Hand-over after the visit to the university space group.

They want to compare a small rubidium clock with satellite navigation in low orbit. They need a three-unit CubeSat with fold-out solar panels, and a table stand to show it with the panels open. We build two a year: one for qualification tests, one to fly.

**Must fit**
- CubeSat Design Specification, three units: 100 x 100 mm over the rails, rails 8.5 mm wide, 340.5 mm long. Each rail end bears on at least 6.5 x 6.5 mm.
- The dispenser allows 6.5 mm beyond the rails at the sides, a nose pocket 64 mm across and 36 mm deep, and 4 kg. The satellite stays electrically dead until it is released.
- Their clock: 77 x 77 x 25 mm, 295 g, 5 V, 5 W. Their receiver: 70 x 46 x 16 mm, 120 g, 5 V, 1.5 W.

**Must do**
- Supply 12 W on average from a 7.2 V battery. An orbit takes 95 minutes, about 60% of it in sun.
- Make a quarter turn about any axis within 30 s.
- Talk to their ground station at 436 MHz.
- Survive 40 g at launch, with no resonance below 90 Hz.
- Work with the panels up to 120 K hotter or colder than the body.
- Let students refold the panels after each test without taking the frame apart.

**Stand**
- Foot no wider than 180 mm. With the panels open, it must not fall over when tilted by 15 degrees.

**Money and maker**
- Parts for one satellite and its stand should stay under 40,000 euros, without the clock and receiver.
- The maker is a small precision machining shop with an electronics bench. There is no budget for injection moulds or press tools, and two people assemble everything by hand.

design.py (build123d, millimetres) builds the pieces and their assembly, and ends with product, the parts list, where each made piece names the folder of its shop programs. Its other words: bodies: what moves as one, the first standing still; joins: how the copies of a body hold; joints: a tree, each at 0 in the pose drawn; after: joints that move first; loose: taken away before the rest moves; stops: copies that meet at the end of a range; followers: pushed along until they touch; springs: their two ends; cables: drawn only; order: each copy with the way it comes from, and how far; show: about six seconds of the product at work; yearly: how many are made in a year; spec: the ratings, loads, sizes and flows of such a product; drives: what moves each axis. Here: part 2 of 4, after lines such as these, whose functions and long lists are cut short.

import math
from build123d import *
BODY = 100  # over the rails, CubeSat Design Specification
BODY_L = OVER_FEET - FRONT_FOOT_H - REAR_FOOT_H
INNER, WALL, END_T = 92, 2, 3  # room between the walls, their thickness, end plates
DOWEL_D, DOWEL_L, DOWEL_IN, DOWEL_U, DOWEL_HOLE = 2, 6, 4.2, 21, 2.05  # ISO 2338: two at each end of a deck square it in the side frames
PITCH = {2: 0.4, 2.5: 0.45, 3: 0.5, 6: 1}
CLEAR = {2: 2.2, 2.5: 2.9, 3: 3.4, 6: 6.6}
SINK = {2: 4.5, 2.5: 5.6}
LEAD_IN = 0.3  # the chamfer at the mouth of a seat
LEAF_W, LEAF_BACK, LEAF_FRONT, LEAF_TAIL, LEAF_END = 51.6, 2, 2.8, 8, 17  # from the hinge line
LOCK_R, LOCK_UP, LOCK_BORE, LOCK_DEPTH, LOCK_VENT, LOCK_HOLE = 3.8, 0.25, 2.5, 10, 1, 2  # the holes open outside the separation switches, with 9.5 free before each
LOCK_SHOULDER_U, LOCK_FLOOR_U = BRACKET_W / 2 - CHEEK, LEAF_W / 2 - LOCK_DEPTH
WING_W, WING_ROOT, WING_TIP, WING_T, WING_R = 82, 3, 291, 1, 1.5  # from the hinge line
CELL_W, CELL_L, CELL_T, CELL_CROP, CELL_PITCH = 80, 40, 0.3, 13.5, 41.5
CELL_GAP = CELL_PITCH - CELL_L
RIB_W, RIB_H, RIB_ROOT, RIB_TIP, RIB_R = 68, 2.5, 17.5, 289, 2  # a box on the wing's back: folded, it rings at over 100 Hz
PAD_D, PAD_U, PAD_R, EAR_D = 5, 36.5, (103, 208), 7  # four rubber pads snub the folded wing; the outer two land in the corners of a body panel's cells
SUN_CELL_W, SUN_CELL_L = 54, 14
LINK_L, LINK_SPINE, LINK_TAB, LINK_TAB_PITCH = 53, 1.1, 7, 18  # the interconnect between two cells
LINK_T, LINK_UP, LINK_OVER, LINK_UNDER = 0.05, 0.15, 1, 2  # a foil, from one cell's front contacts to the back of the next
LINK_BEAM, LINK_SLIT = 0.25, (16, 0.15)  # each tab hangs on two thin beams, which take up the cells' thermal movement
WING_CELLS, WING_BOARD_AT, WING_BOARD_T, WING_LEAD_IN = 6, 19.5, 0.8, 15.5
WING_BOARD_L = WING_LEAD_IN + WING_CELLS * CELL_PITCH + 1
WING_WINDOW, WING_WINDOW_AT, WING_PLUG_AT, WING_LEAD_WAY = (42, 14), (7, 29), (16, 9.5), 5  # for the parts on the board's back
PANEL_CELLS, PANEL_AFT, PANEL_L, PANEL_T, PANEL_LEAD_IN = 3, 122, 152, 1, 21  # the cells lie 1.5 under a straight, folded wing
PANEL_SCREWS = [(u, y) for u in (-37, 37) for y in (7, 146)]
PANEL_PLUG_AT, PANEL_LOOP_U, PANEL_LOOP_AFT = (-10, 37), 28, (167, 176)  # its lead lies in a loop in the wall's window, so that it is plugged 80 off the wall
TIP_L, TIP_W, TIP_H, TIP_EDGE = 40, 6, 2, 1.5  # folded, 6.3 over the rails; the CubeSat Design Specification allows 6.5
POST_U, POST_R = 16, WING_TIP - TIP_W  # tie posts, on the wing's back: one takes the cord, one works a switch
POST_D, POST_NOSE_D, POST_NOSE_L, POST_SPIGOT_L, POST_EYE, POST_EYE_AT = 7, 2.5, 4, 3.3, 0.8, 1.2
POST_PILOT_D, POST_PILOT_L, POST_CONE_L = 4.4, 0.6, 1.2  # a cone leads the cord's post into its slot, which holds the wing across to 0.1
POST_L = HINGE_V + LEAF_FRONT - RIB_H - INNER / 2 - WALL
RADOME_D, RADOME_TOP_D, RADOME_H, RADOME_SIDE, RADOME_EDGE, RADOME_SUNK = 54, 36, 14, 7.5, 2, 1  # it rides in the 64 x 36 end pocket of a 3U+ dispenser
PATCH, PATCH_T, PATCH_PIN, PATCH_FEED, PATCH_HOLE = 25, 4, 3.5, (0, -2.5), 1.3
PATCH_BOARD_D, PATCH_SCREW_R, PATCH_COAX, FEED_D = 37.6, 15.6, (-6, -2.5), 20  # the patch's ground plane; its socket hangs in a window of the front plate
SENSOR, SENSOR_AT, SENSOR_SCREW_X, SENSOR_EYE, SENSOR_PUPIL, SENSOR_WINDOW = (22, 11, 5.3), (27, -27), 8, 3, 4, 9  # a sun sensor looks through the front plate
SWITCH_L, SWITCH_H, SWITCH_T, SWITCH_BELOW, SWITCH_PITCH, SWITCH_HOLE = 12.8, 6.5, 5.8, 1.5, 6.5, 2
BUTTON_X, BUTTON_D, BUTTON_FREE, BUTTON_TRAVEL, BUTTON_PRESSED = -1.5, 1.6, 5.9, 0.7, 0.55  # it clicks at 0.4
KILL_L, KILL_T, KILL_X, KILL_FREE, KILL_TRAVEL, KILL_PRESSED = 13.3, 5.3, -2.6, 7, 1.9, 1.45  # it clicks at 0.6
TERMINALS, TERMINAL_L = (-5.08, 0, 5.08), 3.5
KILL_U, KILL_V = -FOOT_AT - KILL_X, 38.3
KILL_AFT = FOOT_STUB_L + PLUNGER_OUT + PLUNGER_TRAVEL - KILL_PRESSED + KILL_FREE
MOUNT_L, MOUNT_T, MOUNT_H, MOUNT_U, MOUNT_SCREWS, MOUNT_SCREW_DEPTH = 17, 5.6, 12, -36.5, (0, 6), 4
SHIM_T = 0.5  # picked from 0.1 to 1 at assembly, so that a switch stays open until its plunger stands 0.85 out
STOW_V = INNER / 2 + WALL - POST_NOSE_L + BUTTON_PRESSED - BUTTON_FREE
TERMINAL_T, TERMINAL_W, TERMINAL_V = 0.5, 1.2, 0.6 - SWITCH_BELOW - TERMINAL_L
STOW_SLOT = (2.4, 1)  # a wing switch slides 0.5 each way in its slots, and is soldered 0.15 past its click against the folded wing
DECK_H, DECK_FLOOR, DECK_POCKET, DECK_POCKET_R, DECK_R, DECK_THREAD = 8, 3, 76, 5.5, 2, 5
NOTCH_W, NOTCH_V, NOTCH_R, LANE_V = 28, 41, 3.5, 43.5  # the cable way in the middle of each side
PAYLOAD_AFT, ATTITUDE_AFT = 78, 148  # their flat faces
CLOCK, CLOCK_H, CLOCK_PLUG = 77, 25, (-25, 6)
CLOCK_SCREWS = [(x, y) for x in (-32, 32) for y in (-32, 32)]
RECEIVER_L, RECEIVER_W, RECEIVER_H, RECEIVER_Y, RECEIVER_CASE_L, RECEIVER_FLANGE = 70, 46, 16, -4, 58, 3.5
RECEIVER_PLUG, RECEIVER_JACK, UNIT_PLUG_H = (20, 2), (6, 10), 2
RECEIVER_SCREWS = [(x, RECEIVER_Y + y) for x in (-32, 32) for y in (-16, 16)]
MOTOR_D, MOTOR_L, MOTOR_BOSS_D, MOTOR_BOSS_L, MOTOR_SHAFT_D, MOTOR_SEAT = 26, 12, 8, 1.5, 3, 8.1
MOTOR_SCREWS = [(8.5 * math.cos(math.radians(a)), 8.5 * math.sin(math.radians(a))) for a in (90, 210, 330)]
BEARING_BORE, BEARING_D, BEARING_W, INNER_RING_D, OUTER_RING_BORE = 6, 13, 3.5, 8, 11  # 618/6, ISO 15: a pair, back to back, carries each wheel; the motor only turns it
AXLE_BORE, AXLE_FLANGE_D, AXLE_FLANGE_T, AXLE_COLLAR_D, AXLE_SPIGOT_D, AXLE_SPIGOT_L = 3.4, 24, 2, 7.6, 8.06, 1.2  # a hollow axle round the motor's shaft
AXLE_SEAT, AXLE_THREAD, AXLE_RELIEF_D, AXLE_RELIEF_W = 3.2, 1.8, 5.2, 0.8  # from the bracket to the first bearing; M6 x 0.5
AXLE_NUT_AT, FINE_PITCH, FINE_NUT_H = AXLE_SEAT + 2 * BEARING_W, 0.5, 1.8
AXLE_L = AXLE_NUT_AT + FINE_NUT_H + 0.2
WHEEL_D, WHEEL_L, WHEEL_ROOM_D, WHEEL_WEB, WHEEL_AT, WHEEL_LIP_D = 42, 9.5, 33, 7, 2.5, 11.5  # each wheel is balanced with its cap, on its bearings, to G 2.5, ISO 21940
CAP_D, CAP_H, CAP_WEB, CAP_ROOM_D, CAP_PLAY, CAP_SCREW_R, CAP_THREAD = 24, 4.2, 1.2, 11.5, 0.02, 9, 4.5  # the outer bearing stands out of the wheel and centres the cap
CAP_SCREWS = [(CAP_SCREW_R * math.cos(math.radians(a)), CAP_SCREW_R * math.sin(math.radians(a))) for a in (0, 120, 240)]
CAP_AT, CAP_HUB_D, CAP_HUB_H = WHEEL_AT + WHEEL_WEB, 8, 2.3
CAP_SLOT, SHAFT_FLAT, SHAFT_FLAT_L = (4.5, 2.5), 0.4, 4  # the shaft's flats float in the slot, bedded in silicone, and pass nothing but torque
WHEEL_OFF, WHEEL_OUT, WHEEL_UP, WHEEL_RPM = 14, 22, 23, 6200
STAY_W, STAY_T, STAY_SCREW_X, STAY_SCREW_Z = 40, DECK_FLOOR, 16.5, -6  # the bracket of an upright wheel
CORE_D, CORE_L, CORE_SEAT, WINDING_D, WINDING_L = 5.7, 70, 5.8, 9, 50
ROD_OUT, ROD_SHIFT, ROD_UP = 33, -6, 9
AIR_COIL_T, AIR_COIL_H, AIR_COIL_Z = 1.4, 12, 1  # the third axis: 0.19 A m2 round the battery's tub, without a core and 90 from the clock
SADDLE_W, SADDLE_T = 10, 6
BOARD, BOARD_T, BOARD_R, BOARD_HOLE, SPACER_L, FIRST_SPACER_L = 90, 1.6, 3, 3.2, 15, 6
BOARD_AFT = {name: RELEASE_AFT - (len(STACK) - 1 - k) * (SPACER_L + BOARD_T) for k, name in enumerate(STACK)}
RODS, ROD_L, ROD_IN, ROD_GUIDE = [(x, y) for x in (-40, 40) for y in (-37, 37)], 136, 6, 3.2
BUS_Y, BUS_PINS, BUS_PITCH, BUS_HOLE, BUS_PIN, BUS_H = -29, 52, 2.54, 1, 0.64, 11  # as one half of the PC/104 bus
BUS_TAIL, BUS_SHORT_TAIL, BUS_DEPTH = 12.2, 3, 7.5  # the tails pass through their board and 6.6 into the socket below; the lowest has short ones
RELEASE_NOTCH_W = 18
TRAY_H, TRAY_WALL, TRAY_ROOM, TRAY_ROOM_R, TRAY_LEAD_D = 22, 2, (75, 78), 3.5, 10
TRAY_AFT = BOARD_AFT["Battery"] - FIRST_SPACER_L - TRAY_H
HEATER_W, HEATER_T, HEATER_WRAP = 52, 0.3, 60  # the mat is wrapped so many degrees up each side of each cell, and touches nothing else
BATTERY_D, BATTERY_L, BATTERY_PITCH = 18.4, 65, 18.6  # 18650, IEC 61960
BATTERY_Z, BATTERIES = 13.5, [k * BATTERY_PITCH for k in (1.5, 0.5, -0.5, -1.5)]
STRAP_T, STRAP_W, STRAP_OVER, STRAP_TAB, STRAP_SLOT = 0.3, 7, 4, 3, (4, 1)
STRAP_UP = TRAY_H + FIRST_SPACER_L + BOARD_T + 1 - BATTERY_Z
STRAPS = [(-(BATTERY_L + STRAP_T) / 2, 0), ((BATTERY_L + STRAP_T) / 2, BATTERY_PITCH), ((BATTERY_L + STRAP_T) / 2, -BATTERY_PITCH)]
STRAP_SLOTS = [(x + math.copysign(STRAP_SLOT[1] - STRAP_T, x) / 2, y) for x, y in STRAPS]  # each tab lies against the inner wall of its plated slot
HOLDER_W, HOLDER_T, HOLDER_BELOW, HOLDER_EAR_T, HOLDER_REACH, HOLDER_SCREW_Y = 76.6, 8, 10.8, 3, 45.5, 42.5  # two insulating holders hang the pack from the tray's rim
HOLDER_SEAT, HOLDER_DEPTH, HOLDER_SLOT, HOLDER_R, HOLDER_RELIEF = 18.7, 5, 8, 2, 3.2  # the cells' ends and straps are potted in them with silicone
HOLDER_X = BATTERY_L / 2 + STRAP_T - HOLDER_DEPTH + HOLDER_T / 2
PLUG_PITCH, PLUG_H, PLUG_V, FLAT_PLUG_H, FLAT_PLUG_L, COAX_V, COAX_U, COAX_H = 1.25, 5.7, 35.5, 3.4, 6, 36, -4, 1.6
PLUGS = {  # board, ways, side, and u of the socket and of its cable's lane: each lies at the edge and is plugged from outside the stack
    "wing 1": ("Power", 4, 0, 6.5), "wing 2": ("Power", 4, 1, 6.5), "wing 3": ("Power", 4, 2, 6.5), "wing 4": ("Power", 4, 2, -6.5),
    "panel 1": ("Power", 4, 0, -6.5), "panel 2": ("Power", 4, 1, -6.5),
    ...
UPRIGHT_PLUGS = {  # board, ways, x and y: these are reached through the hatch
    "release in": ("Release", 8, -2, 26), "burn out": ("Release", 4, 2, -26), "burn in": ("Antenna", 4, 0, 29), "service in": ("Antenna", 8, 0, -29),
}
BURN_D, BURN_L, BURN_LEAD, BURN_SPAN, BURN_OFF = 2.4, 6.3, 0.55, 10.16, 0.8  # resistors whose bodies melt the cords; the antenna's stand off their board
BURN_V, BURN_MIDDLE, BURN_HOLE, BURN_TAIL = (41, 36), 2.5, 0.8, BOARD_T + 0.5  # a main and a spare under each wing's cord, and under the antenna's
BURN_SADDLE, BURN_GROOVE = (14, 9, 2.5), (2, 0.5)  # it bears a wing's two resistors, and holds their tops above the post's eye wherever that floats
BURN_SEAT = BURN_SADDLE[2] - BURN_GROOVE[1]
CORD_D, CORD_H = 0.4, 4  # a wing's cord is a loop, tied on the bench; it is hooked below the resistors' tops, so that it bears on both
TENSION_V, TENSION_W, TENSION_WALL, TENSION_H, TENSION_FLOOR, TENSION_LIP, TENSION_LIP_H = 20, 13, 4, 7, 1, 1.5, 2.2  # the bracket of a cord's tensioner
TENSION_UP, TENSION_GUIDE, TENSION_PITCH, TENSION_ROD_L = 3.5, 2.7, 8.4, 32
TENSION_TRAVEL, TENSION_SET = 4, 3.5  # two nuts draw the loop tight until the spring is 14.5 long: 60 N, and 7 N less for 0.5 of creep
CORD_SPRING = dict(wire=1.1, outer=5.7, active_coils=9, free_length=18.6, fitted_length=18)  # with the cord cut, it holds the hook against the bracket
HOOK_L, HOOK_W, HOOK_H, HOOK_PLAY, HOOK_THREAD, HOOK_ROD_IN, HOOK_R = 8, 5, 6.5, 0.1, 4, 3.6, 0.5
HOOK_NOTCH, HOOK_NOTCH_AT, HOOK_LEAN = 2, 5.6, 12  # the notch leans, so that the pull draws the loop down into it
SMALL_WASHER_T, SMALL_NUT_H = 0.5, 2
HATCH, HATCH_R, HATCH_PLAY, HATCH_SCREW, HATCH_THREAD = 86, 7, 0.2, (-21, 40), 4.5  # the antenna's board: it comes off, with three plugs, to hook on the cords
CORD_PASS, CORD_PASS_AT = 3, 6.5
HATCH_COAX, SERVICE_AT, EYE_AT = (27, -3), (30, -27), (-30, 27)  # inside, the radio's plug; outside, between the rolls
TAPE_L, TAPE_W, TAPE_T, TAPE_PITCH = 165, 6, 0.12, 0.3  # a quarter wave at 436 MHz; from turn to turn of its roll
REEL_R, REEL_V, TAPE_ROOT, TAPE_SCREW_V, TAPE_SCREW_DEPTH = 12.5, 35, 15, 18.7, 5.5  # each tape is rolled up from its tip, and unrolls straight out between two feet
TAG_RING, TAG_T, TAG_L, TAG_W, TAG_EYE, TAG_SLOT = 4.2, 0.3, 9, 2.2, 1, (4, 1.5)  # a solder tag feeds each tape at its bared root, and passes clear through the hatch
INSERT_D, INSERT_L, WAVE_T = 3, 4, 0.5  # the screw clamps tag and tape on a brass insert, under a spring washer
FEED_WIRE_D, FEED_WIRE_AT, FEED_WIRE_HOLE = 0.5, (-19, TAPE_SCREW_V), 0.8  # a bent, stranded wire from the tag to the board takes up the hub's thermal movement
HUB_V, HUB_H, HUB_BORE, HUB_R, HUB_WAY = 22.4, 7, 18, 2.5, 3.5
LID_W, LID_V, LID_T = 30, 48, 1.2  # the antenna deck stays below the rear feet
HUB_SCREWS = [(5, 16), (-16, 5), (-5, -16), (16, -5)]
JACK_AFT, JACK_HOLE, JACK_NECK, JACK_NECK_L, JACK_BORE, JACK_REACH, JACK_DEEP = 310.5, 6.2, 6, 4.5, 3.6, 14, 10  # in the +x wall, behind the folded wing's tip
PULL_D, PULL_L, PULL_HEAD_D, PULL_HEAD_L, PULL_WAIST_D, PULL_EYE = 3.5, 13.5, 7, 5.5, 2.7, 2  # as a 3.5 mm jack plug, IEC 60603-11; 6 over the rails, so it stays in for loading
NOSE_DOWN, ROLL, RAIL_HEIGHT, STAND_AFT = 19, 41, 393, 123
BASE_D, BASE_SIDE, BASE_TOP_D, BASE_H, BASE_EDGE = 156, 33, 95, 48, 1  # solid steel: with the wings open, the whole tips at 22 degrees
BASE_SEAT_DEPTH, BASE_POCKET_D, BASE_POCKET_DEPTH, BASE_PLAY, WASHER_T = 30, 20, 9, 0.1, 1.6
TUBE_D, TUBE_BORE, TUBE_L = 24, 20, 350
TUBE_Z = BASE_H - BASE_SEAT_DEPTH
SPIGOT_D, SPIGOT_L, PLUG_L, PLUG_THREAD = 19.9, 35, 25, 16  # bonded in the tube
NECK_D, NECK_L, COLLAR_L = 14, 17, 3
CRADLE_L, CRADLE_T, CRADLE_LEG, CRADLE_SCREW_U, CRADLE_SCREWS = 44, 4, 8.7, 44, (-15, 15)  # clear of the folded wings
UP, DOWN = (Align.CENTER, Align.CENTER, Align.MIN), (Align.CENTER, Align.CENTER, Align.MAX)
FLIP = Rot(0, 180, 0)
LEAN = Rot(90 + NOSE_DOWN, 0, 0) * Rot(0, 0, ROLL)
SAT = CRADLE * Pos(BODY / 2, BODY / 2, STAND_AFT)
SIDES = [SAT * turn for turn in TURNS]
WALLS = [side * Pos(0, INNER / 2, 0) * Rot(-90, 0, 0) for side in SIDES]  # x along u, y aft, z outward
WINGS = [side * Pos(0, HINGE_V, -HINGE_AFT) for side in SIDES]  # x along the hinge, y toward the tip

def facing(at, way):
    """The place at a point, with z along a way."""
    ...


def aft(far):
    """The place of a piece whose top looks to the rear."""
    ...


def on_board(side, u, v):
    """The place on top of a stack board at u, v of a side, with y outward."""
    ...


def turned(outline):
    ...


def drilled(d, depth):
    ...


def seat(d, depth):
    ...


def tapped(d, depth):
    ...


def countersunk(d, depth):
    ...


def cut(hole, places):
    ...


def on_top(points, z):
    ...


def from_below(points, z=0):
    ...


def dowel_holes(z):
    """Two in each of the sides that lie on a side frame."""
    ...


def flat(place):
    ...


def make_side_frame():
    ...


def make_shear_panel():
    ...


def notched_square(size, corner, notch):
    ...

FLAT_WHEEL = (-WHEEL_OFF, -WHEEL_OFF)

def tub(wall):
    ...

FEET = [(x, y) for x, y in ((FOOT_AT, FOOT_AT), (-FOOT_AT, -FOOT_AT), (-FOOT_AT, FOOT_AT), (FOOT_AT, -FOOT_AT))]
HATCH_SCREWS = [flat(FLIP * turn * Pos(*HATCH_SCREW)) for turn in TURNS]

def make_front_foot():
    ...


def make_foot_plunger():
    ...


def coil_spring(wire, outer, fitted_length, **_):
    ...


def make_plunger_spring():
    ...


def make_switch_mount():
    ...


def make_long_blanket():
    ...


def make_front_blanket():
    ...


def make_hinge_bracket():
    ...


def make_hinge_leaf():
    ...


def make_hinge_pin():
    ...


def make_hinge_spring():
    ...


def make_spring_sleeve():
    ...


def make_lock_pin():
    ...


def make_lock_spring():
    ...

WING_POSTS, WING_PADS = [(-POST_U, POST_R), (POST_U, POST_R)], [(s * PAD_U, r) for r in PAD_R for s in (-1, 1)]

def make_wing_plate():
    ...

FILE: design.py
def make_wing_board():
    with BuildPart() as board:
        Box(WING_W, WING_BOARD_L, WING_BOARD_T, align=(Align.CENTER, Align.MIN, Align.MIN))
    return board.part


def make_panel_board():
    with BuildPart() as board:
        Box(WING_W, PANEL_L, PANEL_T, align=(Align.CENTER, Align.MIN, Align.MIN))
        with Locations(*PANEL_SCREWS):
            Hole(CLEAR[2] / 2)
    return board.part


def make_solar_cell():
    with BuildPart() as cell:
        with BuildSketch() as outline:
            Rectangle(CELL_W, CELL_L, align=(Align.CENTER, Align.MIN))
            chamfer(outline.vertices().group_by(Axis.Y)[-1], CELL_CROP)
        extrude(amount=CELL_T)
        with Locations((0, CELL_L, LINK_UP)), GridLocations(LINK_TAB_PITCH, 0, 3, 1):  # the front contacts, bare of cover glass
            Box(LINK_TAB + 0.4, 2 * LINK_OVER + 0.4, CELL_T, align=UP, mode=Mode.SUBTRACT)
        Box(LINK_L + 0.4, 2 * LINK_UNDER + 0.4, LINK_T, align=UP, mode=Mode.SUBTRACT)  # the foil lies in the bed of adhesive
    return cell.part


def make_sun_cell():
    with BuildPart() as cell:
        Box(SUN_CELL_W, SUN_CELL_L, CELL_T, align=(Align.CENTER, Align.MAX, Align.MIN))
    return cell.part


def foil(up, over, under):
    """Across the gap between two cells: three tabs that reach over the one before, at a height, and a strip under the one after."""
    edge, spine = CELL_GAP / 2, CELL_GAP / 2 - LINK_SPINE
    with BuildPart() as link:
        with BuildSketch():
            with Locations((0, spine)):
                Rectangle(LINK_L, LINK_SPINE + under, align=(Align.CENTER, Align.MIN))
            with Locations((0, spine + LINK_BEAM)), GridLocations(LINK_TAB_PITCH, 0, 3, 1):
                Rectangle(*LINK_SLIT, align=(Align.CENTER, Align.MIN), mode=Mode.SUBTRACT)
        extrude(amount=LINK_T)
        underside = [(-edge - over, up), (0.1 - edge, up), (spine, 0)]
        with BuildSketch(*[Plane.YZ.offset(k * LINK_TAB_PITCH) for k in (-1, 0, 1)]):
            Polygon(*underside, *[(y, z + LINK_T) for y, z in underside[::-1]], align=None)
        extrude(amount=LINK_TAB / 2, both=True)
    return link.part


def make_interconnect():
    return foil(LINK_UP, LINK_OVER, LINK_UNDER)


def make_plus_tab():
    return foil(0, 0, LINK_UNDER)


def make_minus_tab():
    return foil(LINK_UP, LINK_OVER, 0)


def make_tip_strip():
    with BuildPart() as strip:
        with BuildSketch():
            SlotOverall(TIP_L, TIP_W)
        extrude(amount=TIP_H)
        fillet(strip.edges().group_by(Axis.Z)[-1], TIP_EDGE)
    return strip.part


POST_EYE_HOLE = facing((POST_NOSE_D / 2, 0, POST_EYE_AT - POST_L - POST_NOSE_L), (1, 0, 0))


def make_tie_post():
    with BuildPart() as post:
        Cylinder(POST_D / 2, POST_L, align=DOWN)
        Cylinder(POST_PILOT_D / 2, POST_L + POST_PILOT_L, align=DOWN)
        with Locations((0, 0, -POST_L - POST_PILOT_L)):
            Cone(POST_NOSE_D / 2, POST_PILOT_D / 2, POST_CONE_L, align=DOWN)
        Cylinder(POST_NOSE_D / 2, POST_L + POST_NOSE_L, align=DOWN)
        Cylinder(POST_NOSE_D / 2, POST_SPIGOT_L, align=UP)
        chamfer(post.edges().group_by(Axis.Z)[0] + post.edges().group_by(Axis.Z)[-1], 0.3)
        cut(drilled(POST_EYE, POST_NOSE_D), [POST_EYE_HOLE])
    return post.part


# ---- Wheels and torque rods

STAY_HOLES = [facing((s * STAY_SCREW_X, STAY_T - WHEEL_UP, STAY_SCREW_Z), (0, 1, 0)) for s in (-1, 1)]


def make_wheel_bracket():
    with BuildPart() as bracket:
        with BuildSketch() as outline:
            with Locations((0, -WHEEL_UP)):
                Rectangle(MOTOR_D, WHEEL_UP, align=(Align.CENTER, Align.MIN))
                Rectangle(STAY_W, STAY_T, align=(Align.CENTER, Align.MIN))
            Circle(MOTOR_D / 2)
            fillet([v for v in outline.vertices() if abs(v.X) < STAY_W / 2 - 1 and v.Y < -1], NOTCH_R)
        extrude(amount=STAY_T)
        with Locations((0, -WHEEL_UP, 0)):
            Box(STAY_W, STAY_T, MOTOR_L, align=(Align.CENTER, Align.MIN, Align.MAX))
        cut(seat(MOTOR_SEAT, STAY_T), [FLIP, Pos(0, 0, STAY_T)])
        cut(drilled(CLEAR[2], STAY_T), on_top(MOTOR_SCREWS, STAY_T))
        cut(drilled(CLEAR[2.5], STAY_T), STAY_HOLES)
    return bracket.part


def make_wheel_axle():
    """It stands on the bracket's face, and its spigot shares the motor's seat."""
    with BuildPart() as axle:
        Cylinder(AXLE_SPIGOT_D / 2, AXLE_SPIGOT_L, align=DOWN)
        Cylinder(AXLE_FLANGE_D / 2, AXLE_FLANGE_T, align=UP)
        Cylinder(AXLE_COLLAR_D / 2, AXLE_SEAT, align=UP)
        Cylinder(BEARING_BORE / 2, AXLE_L, align=UP)
        chamfer(axle.edges().group_by(Axis.Z)[0] + axle.edges().group_by(Axis.Z)[-1], LEAD_IN)
        with BuildSketch(Plane.XY.offset(AXLE_L - AXLE_THREAD)):  # the thread's relief
            Circle(BEARING_BORE)
            Circle(AXLE_RELIEF_D / 2, mode=Mode.SUBTRACT)
        extrude(amount=-AXLE_RELIEF_W, mode=Mode.SUBTRACT)
        Hole(AXLE_BORE / 2)
        cut(countersunk(2, AXLE_FLANGE_T), on_top(MOTOR_SCREWS, AXLE_FLANGE_T))
    return axle.part


def make_flywheel():
    with BuildPart() as wheel:
        Cylinder(WHEEL_D / 2, WHEEL_L, align=UP)
        chamfer(wheel.edges().filter_by(GeomType.CIRCLE), 0.5)
        with Locations((0, 0, WHEEL_L)):
            CounterBoreHole(WHEEL_LIP_D / 2, WHEEL_ROOM_D / 2, WHEEL_L - WHEEL_WEB)
        chamfer(wheel.edges().group_by(Axis.Z)[-1].sort_by(SortBy.RADIUS)[0], LEAD_IN)
        with Locations((0, 0, WHEEL_WEB)):
            Cylinder(BEARING_D / 2, CAP_AT - AXLE_SEAT, align=DOWN, mode=Mode.SUBTRACT)
            CounterSinkHole(WHEEL_LIP_D / 2, BEARING_D / 2 + LEAD_IN, counter_sink_angle=90)
        cut(tapped(2, CAP_THREAD), on_top(CAP_SCREWS, WHEEL_WEB))
    return wheel.part


def make_wheel_cap():
    with BuildPart() as cap:
        Cylinder(CAP_D / 2, CAP_H, align=UP)
        Cylinder(CAP_HUB_D / 2, CAP_H + CAP_HUB_H, align=UP)
        Cylinder(CAP_ROOM_D / 2, CAP_H - CAP_WEB, align=UP, mode=Mode.SUBTRACT)
        Cylinder((BEARING_D + CAP_PLAY) / 2, AXLE_NUT_AT - CAP_AT, align=UP, mode=Mode.SUBTRACT)
        chamfer(cap.edges().group_by(Axis.Z)[0].sort_by(SortBy.RADIUS)[0], LEAD_IN)
        with BuildSketch():
            SlotOverall(*CAP_SLOT)
        extrude(amount=CAP_H + CAP_HUB_H, mode=Mode.SUBTRACT)
        cut(countersunk(2, CAP_H), on_top(CAP_SCREWS, CAP_H))
    return cap.part


def make_rod_core():
    with BuildPart() as core:
        Cylinder(CORE_D / 2, CORE_L)
        chamfer(core.edges().filter_by(GeomType.CIRCLE), 0.4)
    return core.part


def make_rod_winding():
    with BuildPart() as winding:
        Cylinder(WINDING_D / 2, WINDING_L)
        Hole(CORE_D / 2)
    return winding.part


def make_torque_coil():
    with BuildPart() as coil:
        extrude(tub(TRAY_WALL + AIR_COIL_T), amount=AIR_COIL_H)
        extrude(tub(TRAY_WALL), amount=AIR_COIL_H, mode=Mode.SUBTRACT)
    return coil.part


SADDLE_HOLE = facing((0, -ROD_UP, 0), (0, -1, 0))


def make_rod_saddle():
    with BuildPart() as saddle:
        with BuildSketch():
            with Locations((0, -ROD_UP)):
                Rectangle(SADDLE_W, ROD_UP, align=(Align.CENTER, Align.MIN))
            Circle(SADDLE_W / 2)
        extrude(amount=SADDLE_T / 2, both=True)
        cut(seat(CORE_SEAT, SADDLE_T), on_top([(0, 0)], SADDLE_T / 2))
        with Locations(SADDLE_HOLE):
            Cylinder(2.5 / 2, ROD_UP, align=DOWN, mode=Mode.SUBTRACT)
    return saddle.part


# ---- Battery and boards

def strap(cells):
    with BuildPart() as piece:
        with BuildSketch():
            RectangleRounded((cells - 1) * BATTERY_PITCH + 2 * STRAP_OVER, STRAP_W, 1)
            Rectangle(STRAP_TAB, STRAP_UP, align=(Align.CENTER, Align.MIN))
        extrude(amount=STRAP_T)
    return piece.part


def make_middle_strap():
    return strap(4)


def make_end_strap():
    return strap(2)


HOLDER_HOLES = [facing((s * HOLDER_SCREW_Y, TRAY_H + HOLDER_EAR_T - BATTERY_Z, HOLDER_T / 2), (0, 1, 0)) for s in (-1, 1)]


def make_cell_holder():
    """The cells' axes lie on y = 0; they enter from the top."""
    rim, floor = TRAY_H - BATTERY_Z, HOLDER_T - HOLDER_DEPTH
    with BuildPart() as holder:
        with BuildSketch() as outline:
            with Locations((0, -HOLDER_BELOW)):
                Rectangle(HOLDER_W, HOLDER_BELOW + rim, align=(Align.CENTER, Align.MIN))
            fillet(outline.vertices().group_by(Axis.Y)[0], HOLDER_R)
            with Locations((0, rim)):
                Rectangle(2 * HOLDER_REACH, HOLDER_EAR_T, align=(Align.CENTER, Align.MIN))
            with Locations(*[(s * HOLDER_W / 2, rim - HOLDER_RELIEF / 2) for s in (-1, 1)]):  # reliefs, so that the ears lie flat on the rim
                Circle(HOLDER_RELIEF / 2, mode=Mode.SUBTRACT)
        extrude(amount=HOLDER_T)
        with BuildSketch(Plane.XY.offset(floor)):
            with Locations(*[(x, 0) for x in BATTERIES]):
                Circle(HOLDER_SEAT / 2)
            Rectangle(3 * BATTERY_PITCH, HOLDER_SLOT)
            with Locations(*[(y, 0) for _, y in STRAPS]):  # the ways of the straps' tabs
                Rectangle(HOLDER_SLOT, TRAY_H, align=(Align.CENTER, Align.MIN))
        extrude(amount=HOLDER_DEPTH, mode=Mode.SUBTRACT)
        cut(drilled(CLEAR[2.5], HOLDER_EAR_T), HOLDER_HOLES)
    return holder.part


TENSION_PLACES = [on_board(side, -POST_U, TENSION_V) for side in range(4)]
TENSION_HOLES = [(s * TENSION_PITCH / 2, -TENSION_WALL / 2) for s in (-1, 1)]
TENSION_SCREWS = [flat(place * Pos(*hole)) for place in TENSION_PLACES for hole in TENSION_HOLES]
STOW_SLOTS = [(x + (STOW_SLOT[1] - TERMINAL_T) / 2, TERMINAL_V) for x in TERMINALS]  # each tab lies against one wall
STOW_PLACES = [on_board(side, POST_U + BUTTON_X, STOW_V) for side in range(4)]

WING_BURNERS, ANTENNA_BURNERS = [on_board(side, -POST_U, v) for side in range(4) for v in BURN_V], on_top([(0, -BURN_MIDDLE), (0, BURN_MIDDLE)], BOARD_T)
BURN_SADDLE_PLACES = [on_board(side, -POST_U, sum(BURN_V) / 2) for side in range(4)]
WING_BURN_HOLES, ANTENNA_BURN_HOLES = ([flat(place * Pos(s * BURN_SPAN / 2, 0)) for place in burners for s in (-1, 1)] for burners in (WING_BURNERS, ANTENNA_BURNERS))


def bus_grid():
    return GridLocations(BUS_PITCH, BUS_PITCH, BUS_PINS // 2, 2)


def stack_board(notch=NOTCH_W, bus=True):
    with BuildPart() as board:
        with BuildSketch():
            add(notched_square(BOARD, BOARD_R, notch))
            with Locations(*RODS):
                Circle(BOARD_HOLE / 2, mode=Mode.SUBTRACT)
            if bus:
                with Locations((0, BUS_Y)), bus_grid():
                    Circle(BUS_HOLE / 2, mode=Mode.SUBTRACT)
        extrude(amount=BOARD_T)
    return board.part


def make_battery_board():
    with BuildPart() as board:
        add(stack_board())
        with BuildSketch():
            with Locations(*STRAP_SLOTS):
                SlotOverall(*STRAP_SLOT, rotation=90)
        extrude(amount=BOARD_T, mode=Mode.SUBTRACT)
    return board.part


def make_power_board():
    return stack_board()


def make_attitude_board():
    return stack_board()


def make_computer_board():
    return stack_board()


def make_payload_board():
    return stack_board()


def make_radio_board():
    return stack_board()


def make_release_board():
    with BuildPart() as board:
        add(stack_board(RELEASE_NOTCH_W, bus=False))
        for points, d in ((TENSION_SCREWS, CLEAR[2]), (WING_BURN_HOLES, BURN_HOLE)):
            with Locations(*points):
                Hole(d / 2)
        with BuildSketch():
            with Locations(*[Pos(0, 0, -BOARD_T) * place * Pos(*slot) for place in STOW_PLACES for slot in STOW_SLOTS]):
                SlotOverall(*STOW_SLOT, rotation=90)
        extrude(amount=BOARD_T, mode=Mode.SUBTRACT)
    return board.part


TENSION_ROD = facing((0, 0, TENSION_UP), (0, -1, 0))  # on the face that stops the hook, with z away from the wing
TENSION_SEAT = TENSION_WALL + CORD_SPRING["fitted_length"]
HOOK_HOLE = facing((0, TENSION_UP, HOOK_W / 2), (-1, 0, 0))


def make_cord_bracket():
    """The hook slides along y, between the wall and the lip."""
    lip = HOOK_L + TENSION_TRAVEL
    with BuildPart() as bracket:
        with BuildSketch(Plane.YZ):
            Polygon((-TENSION_WALL, 0), (lip + TENSION_LIP, 0), (lip + TENSION_LIP, TENSION_LIP_H), (lip, TENSION_LIP_H), (lip, TENSION_FLOOR), (0, TENSION_FLOOR),
                    (0, TENSION_H), (-TENSION_WALL, TENSION_H), align=None)
        extrude(amount=TENSION_W / 2, both=True)
        cut(drilled(TENSION_GUIDE, TENSION_WALL), [TENSION_ROD * Pos(0, 0, TENSION_WALL)])
        with Locations(*TENSION_HOLES):
            Hole(2 / 2)
    return bracket.part


def make_cord_hook():
    """It lies on its side: x runs toward the wing, and y up from the board."""
    with BuildPart() as hook:
        with BuildSketch() as outline:
            with Locations((0, TENSION_FLOOR + HOOK_PLAY)):
                Rectangle(HOOK_L, HOOK_H - TENSION_FLOOR - HOOK_PLAY, align=(Align.MIN, Align.MIN))
            fillet(outline.vertices().group_by(Axis.Y)[-1], HOOK_R)
            with Locations(Pos(HOOK_NOTCH_AT, CORD_H) * Rot(0, 0, 90 + HOOK_LEAN) * Pos(HOOK_H / 2, 0)):
                SlotCenterToCenter(HOOK_H, HOOK_NOTCH, mode=Mode.SUBTRACT)
        extrude(amount=HOOK_W)
        cut(tapped(2.5, HOOK_THREAD), [HOOK_HOLE])
    return hook.part


def make_burn_saddle():
    """The resistors lie in its grooves, and their soldered leads keep it on the board."""
    length, width, high = BURN_SADDLE
    with BuildPart() as saddle:
        with BuildSketch():
            RectangleRounded(length, width, 1)
            with GridLocations(BURN_SPAN, BURN_V[0] - BURN_V[1], 2, 2):
                Circle(BURN_HOLE / 2, mode=Mode.SUBTRACT)
        extrude(amount=high)
        with Locations((0, 0, BURN_SEAT)), GridLocations(0, BURN_V[0] - BURN_V[1], 1, 2):
            Box(length, *BURN_GROOVE, align=UP, mode=Mode.SUBTRACT)
    return saddle.part


def make_cord_spring():
    return coil_spring(**CORD_SPRING)


# ---- Antenna and pull pin

HUB_CORNER = math.sqrt(2) * (REEL_R + HUB_R)  # along a diagonal, to the centre of the round between two arms
TAPE_HOLE = facing((-REEL_R, TAPE_SCREW_V, HUB_H / 2), (-1, 0, 0))
HUB_ROOT_HOLES = [Rot(0, 0, 90 * k) * TAPE_HOLE for k in range(4)]
HUB_WAYS = [Rot(0, 0, 45 + 90 * k) * facing((HUB_CORNER, 0, HUB_H / 2), (1, 0, 0)) for k in range(4)]


TAG = Plane((-REEL_R - TAPE_T, TAPE_SCREW_V, HUB_H / 2), x_dir=(0, 0, -1), z_dir=(-1, 0, 0)).location
TAG_SLOTS = [FLIP * Rot(0, 0, 90 - 90 * side) * Pos(-REEL_R - TAPE_T - TAG_T / 2, TAPE_SCREW_V) for side in range(4)]
FEED_WIRE_HOLES = [flat(FLIP * Rot(0, 0, 90 - 90 * side) * Pos(*FEED_WIRE_AT)) for side in range(4)]
HATCH_HUB_SCREWS, CORD_PASSES = [(-x, y) for x, y in HUB_SCREWS], [(0, -CORD_PASS_AT), (0, CORD_PASS_AT)]


def make_antenna_board():
    """Its top looks into the body."""
    with BuildPart() as board:
        with BuildSketch():
            RectangleRounded(HATCH, HATCH, HATCH_R)
            for points, d in ((HATCH_SCREWS, CLEAR[2]), (HATCH_HUB_SCREWS, CLEAR[2.5]), (CORD_PASSES, CORD_PASS), (FEED_WIRE_HOLES, FEED_WIRE_HOLE), (ANTENNA_BURN_HOLES, BURN_HOLE)):
                with Locations(*points):
                    Circle(d / 2, mode=Mode.SUBTRACT)
            for k, slot in enumerate(TAG_SLOTS):
                with Locations(flat(slot)):
                    SlotOverall(*TAG_SLOT, rotation=90 * k, mode=Mode.SUBTRACT)
        extrude(amount=BOARD_T)
    return board.part


def cross(reach, width, corner):
    with BuildSketch() as arms:
        for angle in (0, 90):
            RectangleRounded(2 * reach, width, corner, rotation=angle)
        fillet(arms.vertices().sort_by_distance((0, 0))[:4], HUB_R)
    return arms.sketch


def make_antenna_deck():
    with BuildPart() as deck:
        extrude(cross(HUB_V, 2 * REEL_R, 0.5), amount=HUB_H)
        extrude(Pos(0, 0, HUB_H) * cross(LID_V, LID_W, REEL_R), amount=LID_T)  # the lid over the four rolls
        Cylinder(HUB_BORE / 2, HUB_H, align=UP, mode=Mode.SUBTRACT)
        with Locations(*HUB_SCREWS):
            Hole(2.5 / 2)
        cut(drilled(INSERT_D, TAPE_SCREW_DEPTH), HUB_ROOT_HOLES)
        cut(drilled(HUB_WAY, HUB_CORNER - HUB_BORE / 4), HUB_WAYS)
    return deck.part


def make_antenna_tape():
    """Rolled up for launch; it springs straight along y when its cord is burnt through."""
    middle, left = REEL_R + TAPE_T / 2, TAPE_L - (REEL_V - TAPE_ROOT)
    with BuildPart() as tape:
        with BuildSketch(Plane.XY.offset((HUB_H - TAPE_W) / 2)):
            with BuildLine():
                Line((-middle, TAPE_ROOT), (-middle, REEL_V))
                for k in range(4):  # half turns, each a little tighter
                    r = middle - k * TAPE_PITCH / 2
                    CenterArc((k % 2 * TAPE_PITCH / 2, REEL_V), r, 180 - 180 * k, -min(180, math.degrees(left / r)))
                    left -= math.pi * r
            trace(line_width=TAPE_T)
        extrude(amount=TAPE_W, dir=(0, 0, 1))
        cut(drilled(CLEAR[2], 2), [TAPE_HOLE * Pos(0, 0, 1)])
    return tape.part


PULL_WAIST = (3, 1.5)  # from the tip, and its width: the socket's spring contact drops in here
PULL_EYE_HOLE = facing((PULL_HEAD_D / 2, 0, PULL_HEAD_L / 2), (1, 0, 0))  # for its warning tag


def make_pull_pin():
    with BuildPart() as pin:
        Cylinder(PULL_HEAD_D / 2, PULL_HEAD_L, align=UP)
        Cylinder(PULL_D / 2, PULL_L, align=DOWN)
        chamfer(pin.edges().group_by(Axis.Z)[0] + pin.edges().group_by(Axis.Z)[-1], 0.6)
        with BuildSketch(Plane.XY.offset(PULL_WAIST[0] - PULL_L)):
            Circle(PULL_D)
            Circle(PULL_WAIST_D / 2, mode=Mode.SUBTRACT)
        extrude(amount=PULL_WAIST[1], mode=Mode.SUBTRACT)
        cut(drilled(PULL_EYE, PULL_HEAD_D), [PULL_EYE_HOLE])
    return pin.part


# ---- Stand

def make_stand_base():
    with BuildPart() as base:
        with BuildSketch(Plane.XZ):
            Polygon((0, 0), (BASE_D / 2 - BASE_EDGE, 0), (BASE_D / 2, BASE_EDGE), (BASE_D / 2, BASE_SIDE), (BASE_TOP_D / 2, BASE_H), (0, BASE_H), align=None)
        revolve(axis=Axis.Z)
        with Locations((0, 0, BASE_H)):
            CounterBoreHole(CLEAR[6] / 2, (TUBE_D + BASE_PLAY) / 2, BASE_SEAT_DEPTH)
        chamfer(base.edges().group_by(Axis.Z)[-1].sort_by(SortBy.RADIUS)[0], LEAD_IN)
        Cylinder(BASE_POCKET_D / 2, BASE_POCKET_DEPTH, align=UP, mode=Mode.SUBTRACT)
    return base.part


def make_stand_tube():
    with BuildPart() as tube:
        Cylinder(TUBE_D / 2, TUBE_L, align=UP)
        Hole(TUBE_BORE / 2)
    return tube.part


def make_tube_plug():
    with BuildPart() as plug:
        Cylinder(SPIGOT_D / 2, PLUG_L, align=UP)
        chamfer(plug.edges().filter_by(GeomType.CIRCLE), 0.5)
        cut(tapped(6, PLUG_THREAD), from_below([(0, 0)]))
    return plug.part


HEAD_L = RAIL_HEIGHT - TUBE_Z - TUBE_L


def head_blank():
    return turned([(0, 0), (0, -HEAD_L - SPIGOT_L), (SPIGOT_D / 2 - 1, -HEAD_L - SPIGOT_L), (SPIGOT_D / 2, 1 - HEAD_L - SPIGOT_L), (SPIGOT_D / 2, -HEAD_L),
                   (TUBE_D / 2, -HEAD_L), (TUBE_D / 2, COLLAR_L - HEAD_L), (NECK_D / 2, -NECK_L), (NECK_D / 2, 0)])


def make_stand_head():
    with BuildPart() as head:
        add(head_blank())
        with Locations(LEAN * Pos(-CRADLE_T, -CRADLE_T, 0)):  # the notch in which the cradle is welded
            Box(CRADLE_L, CRADLE_L, CRADLE_L, align=(Align.MIN, Align.MIN, Align.CENTER), mode=Mode.SUBTRACT)
    return head.part


CRADLE_HOLES = [facing(at, way) for s in CRADLE_SCREWS
                for at, way in (((-CRADLE_T, BODY / 2 - CRADLE_SCREW_U, s), (-1, 0, 0)), ((BODY / 2 - CRADLE_SCREW_U, -CRADLE_T, s), (0, -1, 0)))]


def make_stand_cradle():
    with BuildPart() as cradle:
        with BuildSketch():
            Polygon((-CRADLE_T, -CRADLE_T), (CRADLE_LEG, -CRADLE_T), (CRADLE_LEG, 0), (0, 0), (0, CRADLE_LEG), (-CRADLE_T, CRADLE_LEG), align=None)
        extrude(amount=CRADLE_L / 2, both=True)
        cut(drilled(CLEAR[3], CRADLE_T), CRADLE_HOLES)
    return cradle.part


# ---- Bought parts

def shank(d, length, start=0):
    return [(0, -length), (d / 2 - 0.6 * PITCH[d], -length), (d / 2, 0.6 * PITCH[d] - length), (d / 2, start)]


def screw(outline, key):
    with BuildPart() as piece:
        add(turned(outline))
        with BuildSketch(Plane.XY.offset(outline[-1][1])):
            RegularPolygon(key / 2, 6, major_radius=False)
        extrude(amount=-0.6 * key, mode=Mode.SUBTRACT)
    return piece.part


def make_countersunk_screw(d, length):  # ISO 10642
    return screw([*shank(d, length, (d - SINK[d]) / 2), (SINK[d] / 2, 0), (0, 0)], {2: 1.3, 2.5: 1.5}[d])


def make_button_screw(d, length):  # ISO 7380
    head, high, key = {2.5: (4.7, 1.4, 1.5), 3: (5.7, 1.65, 2)}[d]
    return screw([*shank(d, length), (head / 2, 0), (head / 2, 0.15 * high), (0.455 * head, 0.4 * high), (0.2 * head + 0.1, high), (0, high)], key)


def make_pan_screw(length):  # ISO 7045, M2
    return screw([*shank(2, length), (2, 0), (2, 0.72), (1.2, 1.6), (0, 1.6)], 1.3)


def make_base_screw():  # ISO 4762, M6 x 20
    return screw([*shank(6, 20), (5, 0), (5, 5.4), (4.5, 6), (0, 6)], 5)


def make_washer(bore, outside, thick):  # ISO 7089 and 7093, and DIN 137 pressed flat
    with BuildPart() as washer:
        Cylinder(outside / 2, thick, align=UP)
        Hole(bore / 2)
    return washer.part


def make_tape_insert():
    with BuildPart() as insert:
        Cylinder(INSERT_D / 2, INSERT_L, align=DOWN)
        Hole(2 / 2)
    return insert.part


def make_cord_rod():
    return turned([*shank(2.5, TENSION_ROD_L), (0, 0)])


def make_stack_rod():
    return turned([*shank(3, ROD_L), (0, 0)])


def make_nut(d):  # ISO 4032
    flats, high = {2.5: (5, SMALL_NUT_H), 3: (5.5, 2.4)}[d]
    with BuildPart() as nut:
        with BuildSketch():
            RegularPolygon(flats / 2, 6, major_radius=False)
            Circle(d / 2, mode=Mode.SUBTRACT)
        extrude(amount=high)
    return nut.part


def make_e_clip(groove):  # DIN 6799
    outside, thick = {1.5: (4, 0.4), 1.9: (4.5, 0.5)}[groove]
    with BuildPart() as clip:
        with BuildSketch():
            Circle(outside / 2)
            Circle(groove / 2, mode=Mode.SUBTRACT)
            Rectangle(outside, 0.85 * groove, align=(Align.MIN, Align.CENTER), mode=Mode.SUBTRACT)
        extrude(amount=thick)
    return clip.part


def make_spacer(length):
    with BuildPart() as sleeve:
        Cylinder(3, length, align=UP)
        chamfer(sleeve.edges().filter_by(GeomType.CIRCLE), 0.2)
        Hole(BOARD_HOLE / 2)
    return sleeve.part


def make_battery_cell():
    with BuildPart() as cell:
        Cylinder(BATTERY_D / 2, BATTERY_L - 1.2, align=UP)
        chamfer(cell.edges().filter_by(GeomType.CIRCLE), 0.4)
        Cylinder(3.3, BATTERY_L, align=UP)
    return cell.part


HEATER_BRIDGE = BATTERY_D / 2 * math.cos(math.radians(HEATER_WRAP))  # below the cells' axes, it spans from one to the next


def make_battery_heater():
    with BuildPart() as mat:
        with BuildSketch(Plane.YZ):
            for skin, mode in ((HEATER_T, Mode.ADD), (0, Mode.SUBTRACT)):
                with Locations(*[(y, 0) for y in BATTERIES]):
                    Circle(BATTERY_D / 2 + skin, mode=mode)
                Rectangle(3 * BATTERY_PITCH, 2 * (HEATER_BRIDGE + skin), mode=mode)
            with Locations((0, -HEATER_BRIDGE)):
                Rectangle(BODY, BATTERY_D, align=(Align.CENTER, Align.MIN), mode=Mode.SUBTRACT)
        extrude(amount=HEATER_W / 2, both=True)
    return mat.part


def make_dowel():  # ISO 2338
    with BuildPart() as dowel:
        Cylinder(DOWEL_D / 2, DOWEL_L, align=UP)
        chamfer(dowel.edges().filter_by(GeomType.CIRCLE), 0.2)
    return dowel.part


def make_pad(height):
    with BuildPart() as pad:
        Cylinder(PAD_D / 2, height, align=DOWN)
        fillet(pad.edges().group_by(Axis.Z)[0], 0.4)
    return pad.part


def make_feed_tag():
    with BuildPart() as tag:
        with BuildSketch():
            Circle(TAG_RING / 2)
            SlotOverall(TAG_L, TAG_W, align=(Align.MIN, Align.CENTER))
            Circle(CLEAR[2] / 2, mode=Mode.SUBTRACT)
            with Locations((TAG_L - TAG_W / 2, 0)):
                Circle(TAG_EYE / 2, mode=Mode.SUBTRACT)
        extrude(amount=TAG_T)
    return tag.part


def make_sun_sensor():
    with BuildPart() as sensor:
        with BuildSketch():
            RectangleRounded(*SENSOR[:2], 1)
        extrude(amount=-SENSOR[2])
        Cylinder(SENSOR_EYE / 2, 0.3, align=DOWN, mode=Mode.SUBTRACT)
        with Locations((0, 0, -SENSOR[2])):
            Box(7, 4, UNIT_PLUG_H, align=DOWN)
        with GridLocations(2 * SENSOR_SCREW_X, 0, 2, 1):
            Hole(CLEAR[2] / 2)
    return sensor.part


def make_bus_connector(tail):
    with BuildPart() as connector:
        Box(BUS_PINS / 2 * BUS_PITCH, 2 * BUS_PITCH, BUS_H, align=UP)
        with BuildSketch() as pins, bus_grid():
            Rectangle(BUS_PIN, BUS_PIN)
        extrude(amount=-tail)
        extrude(Pos(0, 0, BUS_H) * pins.sketch, amount=-BUS_DEPTH, mode=Mode.SUBTRACT)
    return connector.part


def make_plug(ways, mated=True):
    """An upright socket with its keyed plug, or open."""
    with BuildPart() as plug:
        Box((ways - 1) * PLUG_PITCH + 3, 3.7, PLUG_H - 1, align=UP)
        with Locations((0, 0, 1)):
            Box((ways - 1) * PLUG_PITCH + 1.8, 2.6, PLUG_H - 1, align=UP, mode=Mode.ADD if mated else Mode.SUBTRACT)
    return plug.part


def make_flat_plug(ways):
    """A socket with its keyed plug, lying, the wires toward +y."""
    with BuildPart() as plug:
        with Locations((0, -0.9, 0)):
            Box((ways - 1) * PLUG_PITCH + 3, FLAT_PLUG_L - 1.8, FLAT_PLUG_H, align=UP)
        with Locations((0, 0, FLAT_PLUG_H / 2)):
            Box((ways - 1) * PLUG_PITCH + 1.8, FLAT_PLUG_L, 2.6)
    return plug.part


def make_coax_plug():
    with BuildPart() as plug:
        Box(2.6, 2.6, 0.4, align=UP)
        Cylinder(1, COAX_H + 0.7, align=UP)
        with Locations((0, 0, COAX_H)):
            Box(1.6, 3, 1.4, align=(Align.CENTER, Align.MIN, Align.CENTER))
    return plug.part


def make_switch_case(length, thick, button_x, travel):
    top = SWITCH_H - SWITCH_BELOW
    with BuildPart() as case:
        with Locations((0, top - SWITCH_H / 2, 0)):
            Box(length, SWITCH_H, thick, align=UP)
        chamfer(case.edges().filter_by(Axis.Z), 0.4)
        with Locations((-SWITCH_PITCH / 2, 0), (SWITCH_PITCH / 2, 0)):
            Hole(SWITCH_HOLE / 2)
        with Locations(facing((button_x, top, thick / 2), (0, 1, 0))):
            Hole(BUTTON_D / 2 + 0.05, travel + 1.5)
    return case.part


def make_switch_button(thick, button_x, free):
    with BuildPart() as button:
        with Locations(facing((button_x, free, thick / 2), (0, 1, 0))):
            Cylinder(BUTTON_D / 2, free - SWITCH_H + SWITCH_BELOW + 1.2, align=DOWN)
        fillet(button.edges().group_by(Axis.Y)[-1], BUTTON_D / 5)
    return button.part


def make_switch_terminals(thick, bent):
    with BuildPart() as tabs:
        with Locations(*[(x, -SWITCH_BELOW - TERMINAL_L / 2, thick / 2) for x in TERMINALS]):
            Box(TERMINAL_T, TERMINAL_L, TERMINAL_W)
        if bent:
            with Locations(*[(x, TERMINAL_V, thick / 2) for x in TERMINALS]):
                Box(TERMINAL_T, TERMINAL_W, thick / 2 + BOARD_T + 1, align=DOWN)
    return tabs.part


def make_burn_resistor():
    """The origin is under its body."""
    with BuildPart() as resistor:
        with Locations(facing((0, 0, BURN_D / 2), (1, 0, 0))):
            Cylinder(BURN_D / 2, BURN_L)
            Cylinder(BURN_LEAD / 2 - 0.01, BURN_SPAN)
        with Locations((0, 0, -BURN_SEAT - BURN_TAIL)), GridLocations(BURN_SPAN, 0, 2, 1):
            Cylinder(BURN_LEAD / 2, BURN_TAIL + BURN_SEAT + (BURN_D + BURN_LEAD) / 2, align=UP)
    return resistor.part


MOTOR_THREAD, MOTOR_GLAND, MOTOR_SHAFT_L = 4, 1.5, STAY_T + CAP_AT + CAP_H + CAP_HUB_H


def make_motor_stator():
    with BuildPart() as stator:
        Cylinder(MOTOR_D / 2, MOTOR_L, align=DOWN)
        chamfer(stator.edges().group_by(Axis.Z)[0], 0.6)
        Cylinder(MOTOR_BOSS_D / 2, MOTOR_BOSS_L, align=UP)
        with Locations((0, MOTOR_D / 2, -MOTOR_L / 2)):  # where its lead leaves
            Box(6, 2 * MOTOR_GLAND, 3)
        with Locations((0, 0, MOTOR_BOSS_L)):
            Hole(MOTOR_SHAFT_D / 2 + 0.02, MOTOR_L)
        with Locations((0, 0, -MOTOR_THREAD - 1)):
            Cylinder(MOTOR_D / 2 - 2, 4, align=DOWN, mode=Mode.SUBTRACT)
        with Locations(*MOTOR_SCREWS):
            Cylinder(1, MOTOR_THREAD, align=DOWN, mode=Mode.SUBTRACT)
    return stator.part


def make_motor_rotor():
    with BuildPart() as rotor:
        with Locations((0, 0, MOTOR_SHAFT_L)):
            Cylinder(MOTOR_SHAFT_D / 2, MOTOR_SHAFT_L + MOTOR_L - 2, align=DOWN)
            chamfer(rotor.edges().group_by(Axis.Z)[-1], 0.2)
            with Locations((0, MOTOR_SHAFT_D - SHAFT_FLAT, 0), (0, SHAFT_FLAT - MOTOR_SHAFT_D, 0)):  # the flats that turn the wheel's cap
                Box(MOTOR_SHAFT_D, MOTOR_SHAFT_D, SHAFT_FLAT_L, align=DOWN, mode=Mode.SUBTRACT)
        with Locations((0, 0, -MOTOR_THREAD - 1.05)):  # magnet disc
            Cylinder(MOTOR_D / 2 - 2.5, 3.9, align=DOWN)
    return rotor.part


def make_inner_ring():
    with BuildPart() as ring:
        Cylinder(INNER_RING_D / 2, BEARING_W, align=UP)
        Hole(BEARING_BORE / 2)
    return ring.part


def make_outer_ring():
    with BuildPart() as ring:
        Cylinder(BEARING_D / 2, BEARING_W, align=UP)
        Hole(OUTER_RING_BORE / 2)
        with Locations((0, 0, BEARING_W / 2)):  # balls and cage
            Cylinder(OUTER_RING_BORE / 2, 0.7 * BEARING_W)
        Hole(INNER_RING_D / 2 + 0.02)
    return ring.part


CLOCK_THREAD = 6


def make_atomic_clock():
    with BuildPart() as clock:
        with BuildSketch():
            RectangleRounded(CLOCK, CLOCK, 3)
        extrude(amount=CLOCK_H)
        fillet(clock.edges().group_by(Axis.Z)[-1], 1.5)
        with Locations((*CLOCK_PLUG, CLOCK_H)):
            Box(6, 18, UNIT_PLUG_H, align=UP)
        with Locations(*CLOCK_SCREWS):
            Cylinder(1.5, CLOCK_THREAD, align=UP, mode=Mode.SUBTRACT)
    return clock.part


def make_receiver():
    with BuildPart() as receiver:
        with Locations((0, RECEIVER_Y)):
            Box(RECEIVER_L, RECEIVER_W, RECEIVER_FLANGE, align=UP)
            Box(RECEIVER_CASE_L, RECEIVER_W, RECEIVER_H, align=UP)
        with Locations((*RECEIVER_PLUG, RECEIVER_H)):
            Box(6, 14, UNIT_PLUG_H, align=UP)
        with Locations(facing((RECEIVER_JACK[0], RECEIVER_Y + RECEIVER_W / 2, RECEIVER_JACK[1]), (0, 1, 0))):
            Cylinder(2.5, 3 * UNIT_PLUG_H, align=UP)
        with Locations(*RECEIVER_SCREWS):
            Hole(CLEAR[2.5] / 2)
    return receiver.part


def make_patch_antenna():
    with BuildPart() as patch:
        with BuildSketch():
            RectangleRounded(PATCH, PATCH, 2)
        extrude(amount=PATCH_T)
        with Locations(PATCH_FEED):
            Cylinder(0.5, PATCH_PIN, align=DOWN)
    return patch.part


JACK_TAGS, JACK_TAG_L = [(-2.8, 3.6), (2.8, 3.6), (0, -5.4)], 3.5


def make_jack_socket():
    with BuildPart() as socket:
        with Locations((0, -0.75, 0)):
            Box(9, 10.5, JACK_DEEP, align=DOWN)
        chamfer(socket.edges().filter_by(Axis.Z), 0.5)
        Cylinder(JACK_NECK / 2, JACK_NECK_L, align=UP)
        with Locations((0, 0, JACK_NECK_L)):
            Hole(JACK_BORE / 2, JACK_REACH)
        with Locations(*on_top(JACK_TAGS, -JACK_DEEP)):
            Box(1.2, 0.3, JACK_TAG_L, align=DOWN)
    return socket.part


def make_fine_nut():  # M6 x 0.5
    with BuildPart() as nut:
        with BuildSketch():
            RegularPolygon(4, 6, major_radius=False, rotation=30)
            Circle(JACK_NECK / 2, mode=Mode.SUBTRACT)
        extrude(amount=FINE_NUT_H)
    return nut.part


# ---- Where the copies stand

ALONG_U = Rot(0, 90, 0)
PAYLOAD, ATTITUDE, TRAY, REAR, ANTENNA = aft(PAYLOAD_AFT), SAT * Pos(0, 0, -ATTITUDE_AFT), aft(TRAY_AFT), SAT * Pos(0, 0, -BODY_L), aft(BODY_L)
BOARDS = {**{name: aft(far) for name, far in BOARD_AFT.items()}, "Antenna": REAR}
WING_BOARDS = [wing * Pos(0, WING_BOARD_AT, LEAF_FRONT + WING_T) for wing in WINGS]
PANELS = [wall * Pos(0, PANEL_AFT, WALL) for wall in WALLS[:2]]
STRINGS = [(board * Pos(0, WING_LEAD_IN, WING_BOARD_T), WING_CELLS) for board in WING_BOARDS] + [(panel * Pos(0, PANEL_LEAD_IN, PANEL_T), PANEL_CELLS) for panel in PANELS]
FLAT_PLUGS = [board * Pos(*WING_PLUG_AT) * Rot(0, 0, -90) * FLIP for board in WING_BOARDS] + [panel * Pos(*PANEL_PLUG_AT) * FLIP for panel in PANELS]
LOCKS = [wing * facing((s * LOCK_SHOULDER_U, -LOCK_R, LOCK_UP), (s, 0, 0)) for wing in WINGS for s in (-1, 1)]
FRONT_FEET = [SAT * Pos(x, y) for x, y in FEET]
MOUNTS = [side * Pos(MOUNT_U, KILL_V - MOUNT_T / 2, -END_T - SHIM_T) for side in SIDES[::2]]
KILL_SWITCHES = [side * Pos(KILL_U, KILL_V + KILL_T, -KILL_AFT) * Rot(90, 0, 0) for side in SIDES[::2]]
STOW_SWITCHES = [BOARDS["Release"] * place for place in STOW_PLACES]
TENSIONERS = [BOARDS["Release"] * place for place in TENSION_PLACES]
TENSION_RODS = [place * TENSION_ROD for place in TENSIONERS]
UPRIGHT = Pos(WHEEL_OUT, -WHEEL_OFF, DECK_FLOOR + WHEEL_UP) * Rot(0, 90, 90)
MOTORS = [ATTITUDE * UPRIGHT, ATTITUDE * Rot(0, 0, 90) * UPRIGHT, ATTITUDE * Pos(*FLAT_WHEEL)]
AXLES = [motor * Pos(0, 0, STAY_T) for motor in MOTORS]

BEARINGS = [axle * Pos(0, 0, AXLE_SEAT + k * BEARING_W) for axle in AXLES for k in (0, 1)]
TORQUE_RODS = [ATTITUDE * Pos(ROD_SHIFT, ROD_OUT, -ROD_UP) * Rot(0, 90, -90), ATTITUDE * Pos(ROD_OUT, ROD_SHIFT, -ROD_UP) * Rot(-90, 0, 0)]
DOWELS = [deck * hole for deck, z in ((PAYLOAD, DECK_H / 2), (ATTITUDE, DECK_H / 2), (TRAY, TRAY_H - DECK_H / 2)) for hole in dowel_holes(z)]
HOLDERS = [TRAY * Rot(0, 0, turn) * Plane((-HOLDER_X - HOLDER_T / 2, 0, BATTERY_Z), x_dir=(0, 1, 0), z_dir=(1, 0, 0)).location for turn in (0, 180)]
SOCKETS = {**{name: BOARDS[board] * on_board(side, u, PLUG_V) for name, (board, _, side, u) in PLUGS.items()},
           **{name: BOARDS[board] * Pos(x, y, BOARD_T) for name, (board, _, x, y) in UPRIGHT_PLUGS.items()}}
BY_WAYS = {ways: [name for name in PLUGS if PLUGS[name][1] == ways] for ways in (2, 4, 6, 8)}
UPRIGHT_BY_WAYS = {ways: [name for name in UPRIGHT_PLUGS if UPRIGHT_PLUGS[name][1] == ways] for ways in (4, 8)}
PATCH_BOARD = SAT * Pos(0, 0, -RADOME_SUNK)
COAX_PLUGS = [BOARDS["Radio"] * on_board(3, COAX_U, COAX_V), REAR * Pos(*HATCH_COAX, BOARD_T), PATCH_BOARD * Pos(*PATCH_COAX) * FLIP]
BURNERS = [BOARDS["Release"] * place * Pos(0, 0, BURN_SEAT) for place in WING_BURNERS] + [REAR * place * Pos(0, 0, BURN_OFF) for place in ANTENNA_BURNERS]
TAPES = [ANTENNA * Rot(0, 0, 90 - 90 * side) for side in range(4)]
SUN_SENSOR = SAT * Pos(*SENSOR_AT, -END_T)
JACK = WALLS[0] * Pos(0, JACK_AFT) * Rot(0, 0, 90)
PADS = [(wing * Pos(u, r, LEAF_FRONT - RIB_H), k < len(PANELS) and r == PAD_R[1]) for k, wing in enumerate(WINGS) for u, r in WING_PADS]  # and whether it lands on a body panel

if __name__ == "__main__":
    side_frame, shear_panel, front_foot, foot_plunger, dowel = make_side_frame(), make_shear_panel(), make_front_foot(), make_foot_plunger(), make_dowel()
    plunger_spring, switch_mount, hinge_bracket, hinge_leaf = make_plunger_spring(), make_switch_mount(), make_hinge_bracket(), make_hinge_leaf()
    long_blanket, front_blanket = make_long_blanket(), make_front_blanket()
    hinge_pin, hinge_spring, spring_sleeve, lock_pin, lock_spring = make_hinge_pin(), make_hinge_spring(), make_spring_sleeve(), make_lock_pin(), make_lock_spring()
    wing_plate, wing_board, panel_board, tip_strip, tie_post = make_wing_plate(), make_wing_board(), make_panel_board(), make_tip_strip(), make_tie_post()
    solar_cell, sun_cell, interconnect, plus_tab, minus_tab = make_solar_cell(), make_sun_cell(), make_interconnect(), make_plus_tab(), make_minus_tab()
    wheel_bracket, flywheel, stator, rotor = make_wheel_bracket(), make_flywheel(), make_motor_stator(), make_motor_rotor()
    rod_core, rod_winding, rod_saddle, antenna_tape, cord_spring = make_rod_core(), make_rod_winding(), make_rod_saddle(), make_antenna_tape(), make_cord_spring()
    battery_cell, end_strap, stack_rod, bus_connector = make_battery_cell(), make_end_strap(), make_stack_rod(), make_bus_connector(BUS_TAIL)
    spacer, short_spacer, stack_nut, cord_nut = make_spacer(SPACER_L), make_spacer(FIRST_SPACER_L), make_nut(3), make_nut(2.5)
    case, button = make_switch_case(SWITCH_L, SWITCH_T, BUTTON_X, BUTTON_TRAVEL), make_switch_button(SWITCH_T, BUTTON_X, BUTTON_FREE)
    long_case, long_button = make_switch_case(KILL_L, KILL_T, KILL_X, KILL_TRAVEL), make_switch_button(KILL_T, KILL_X, KILL_FREE)
    straight_terminals, bent_terminals = make_switch_terminals(KILL_T, False), make_switch_terminals(SWITCH_T, True)
    plugs, upright_plugs, coax_plug = {ways: make_flat_plug(ways) for ways in BY_WAYS}, {ways: make_plug(ways) for ways in UPRIGHT_BY_WAYS}, make_coax_plug()
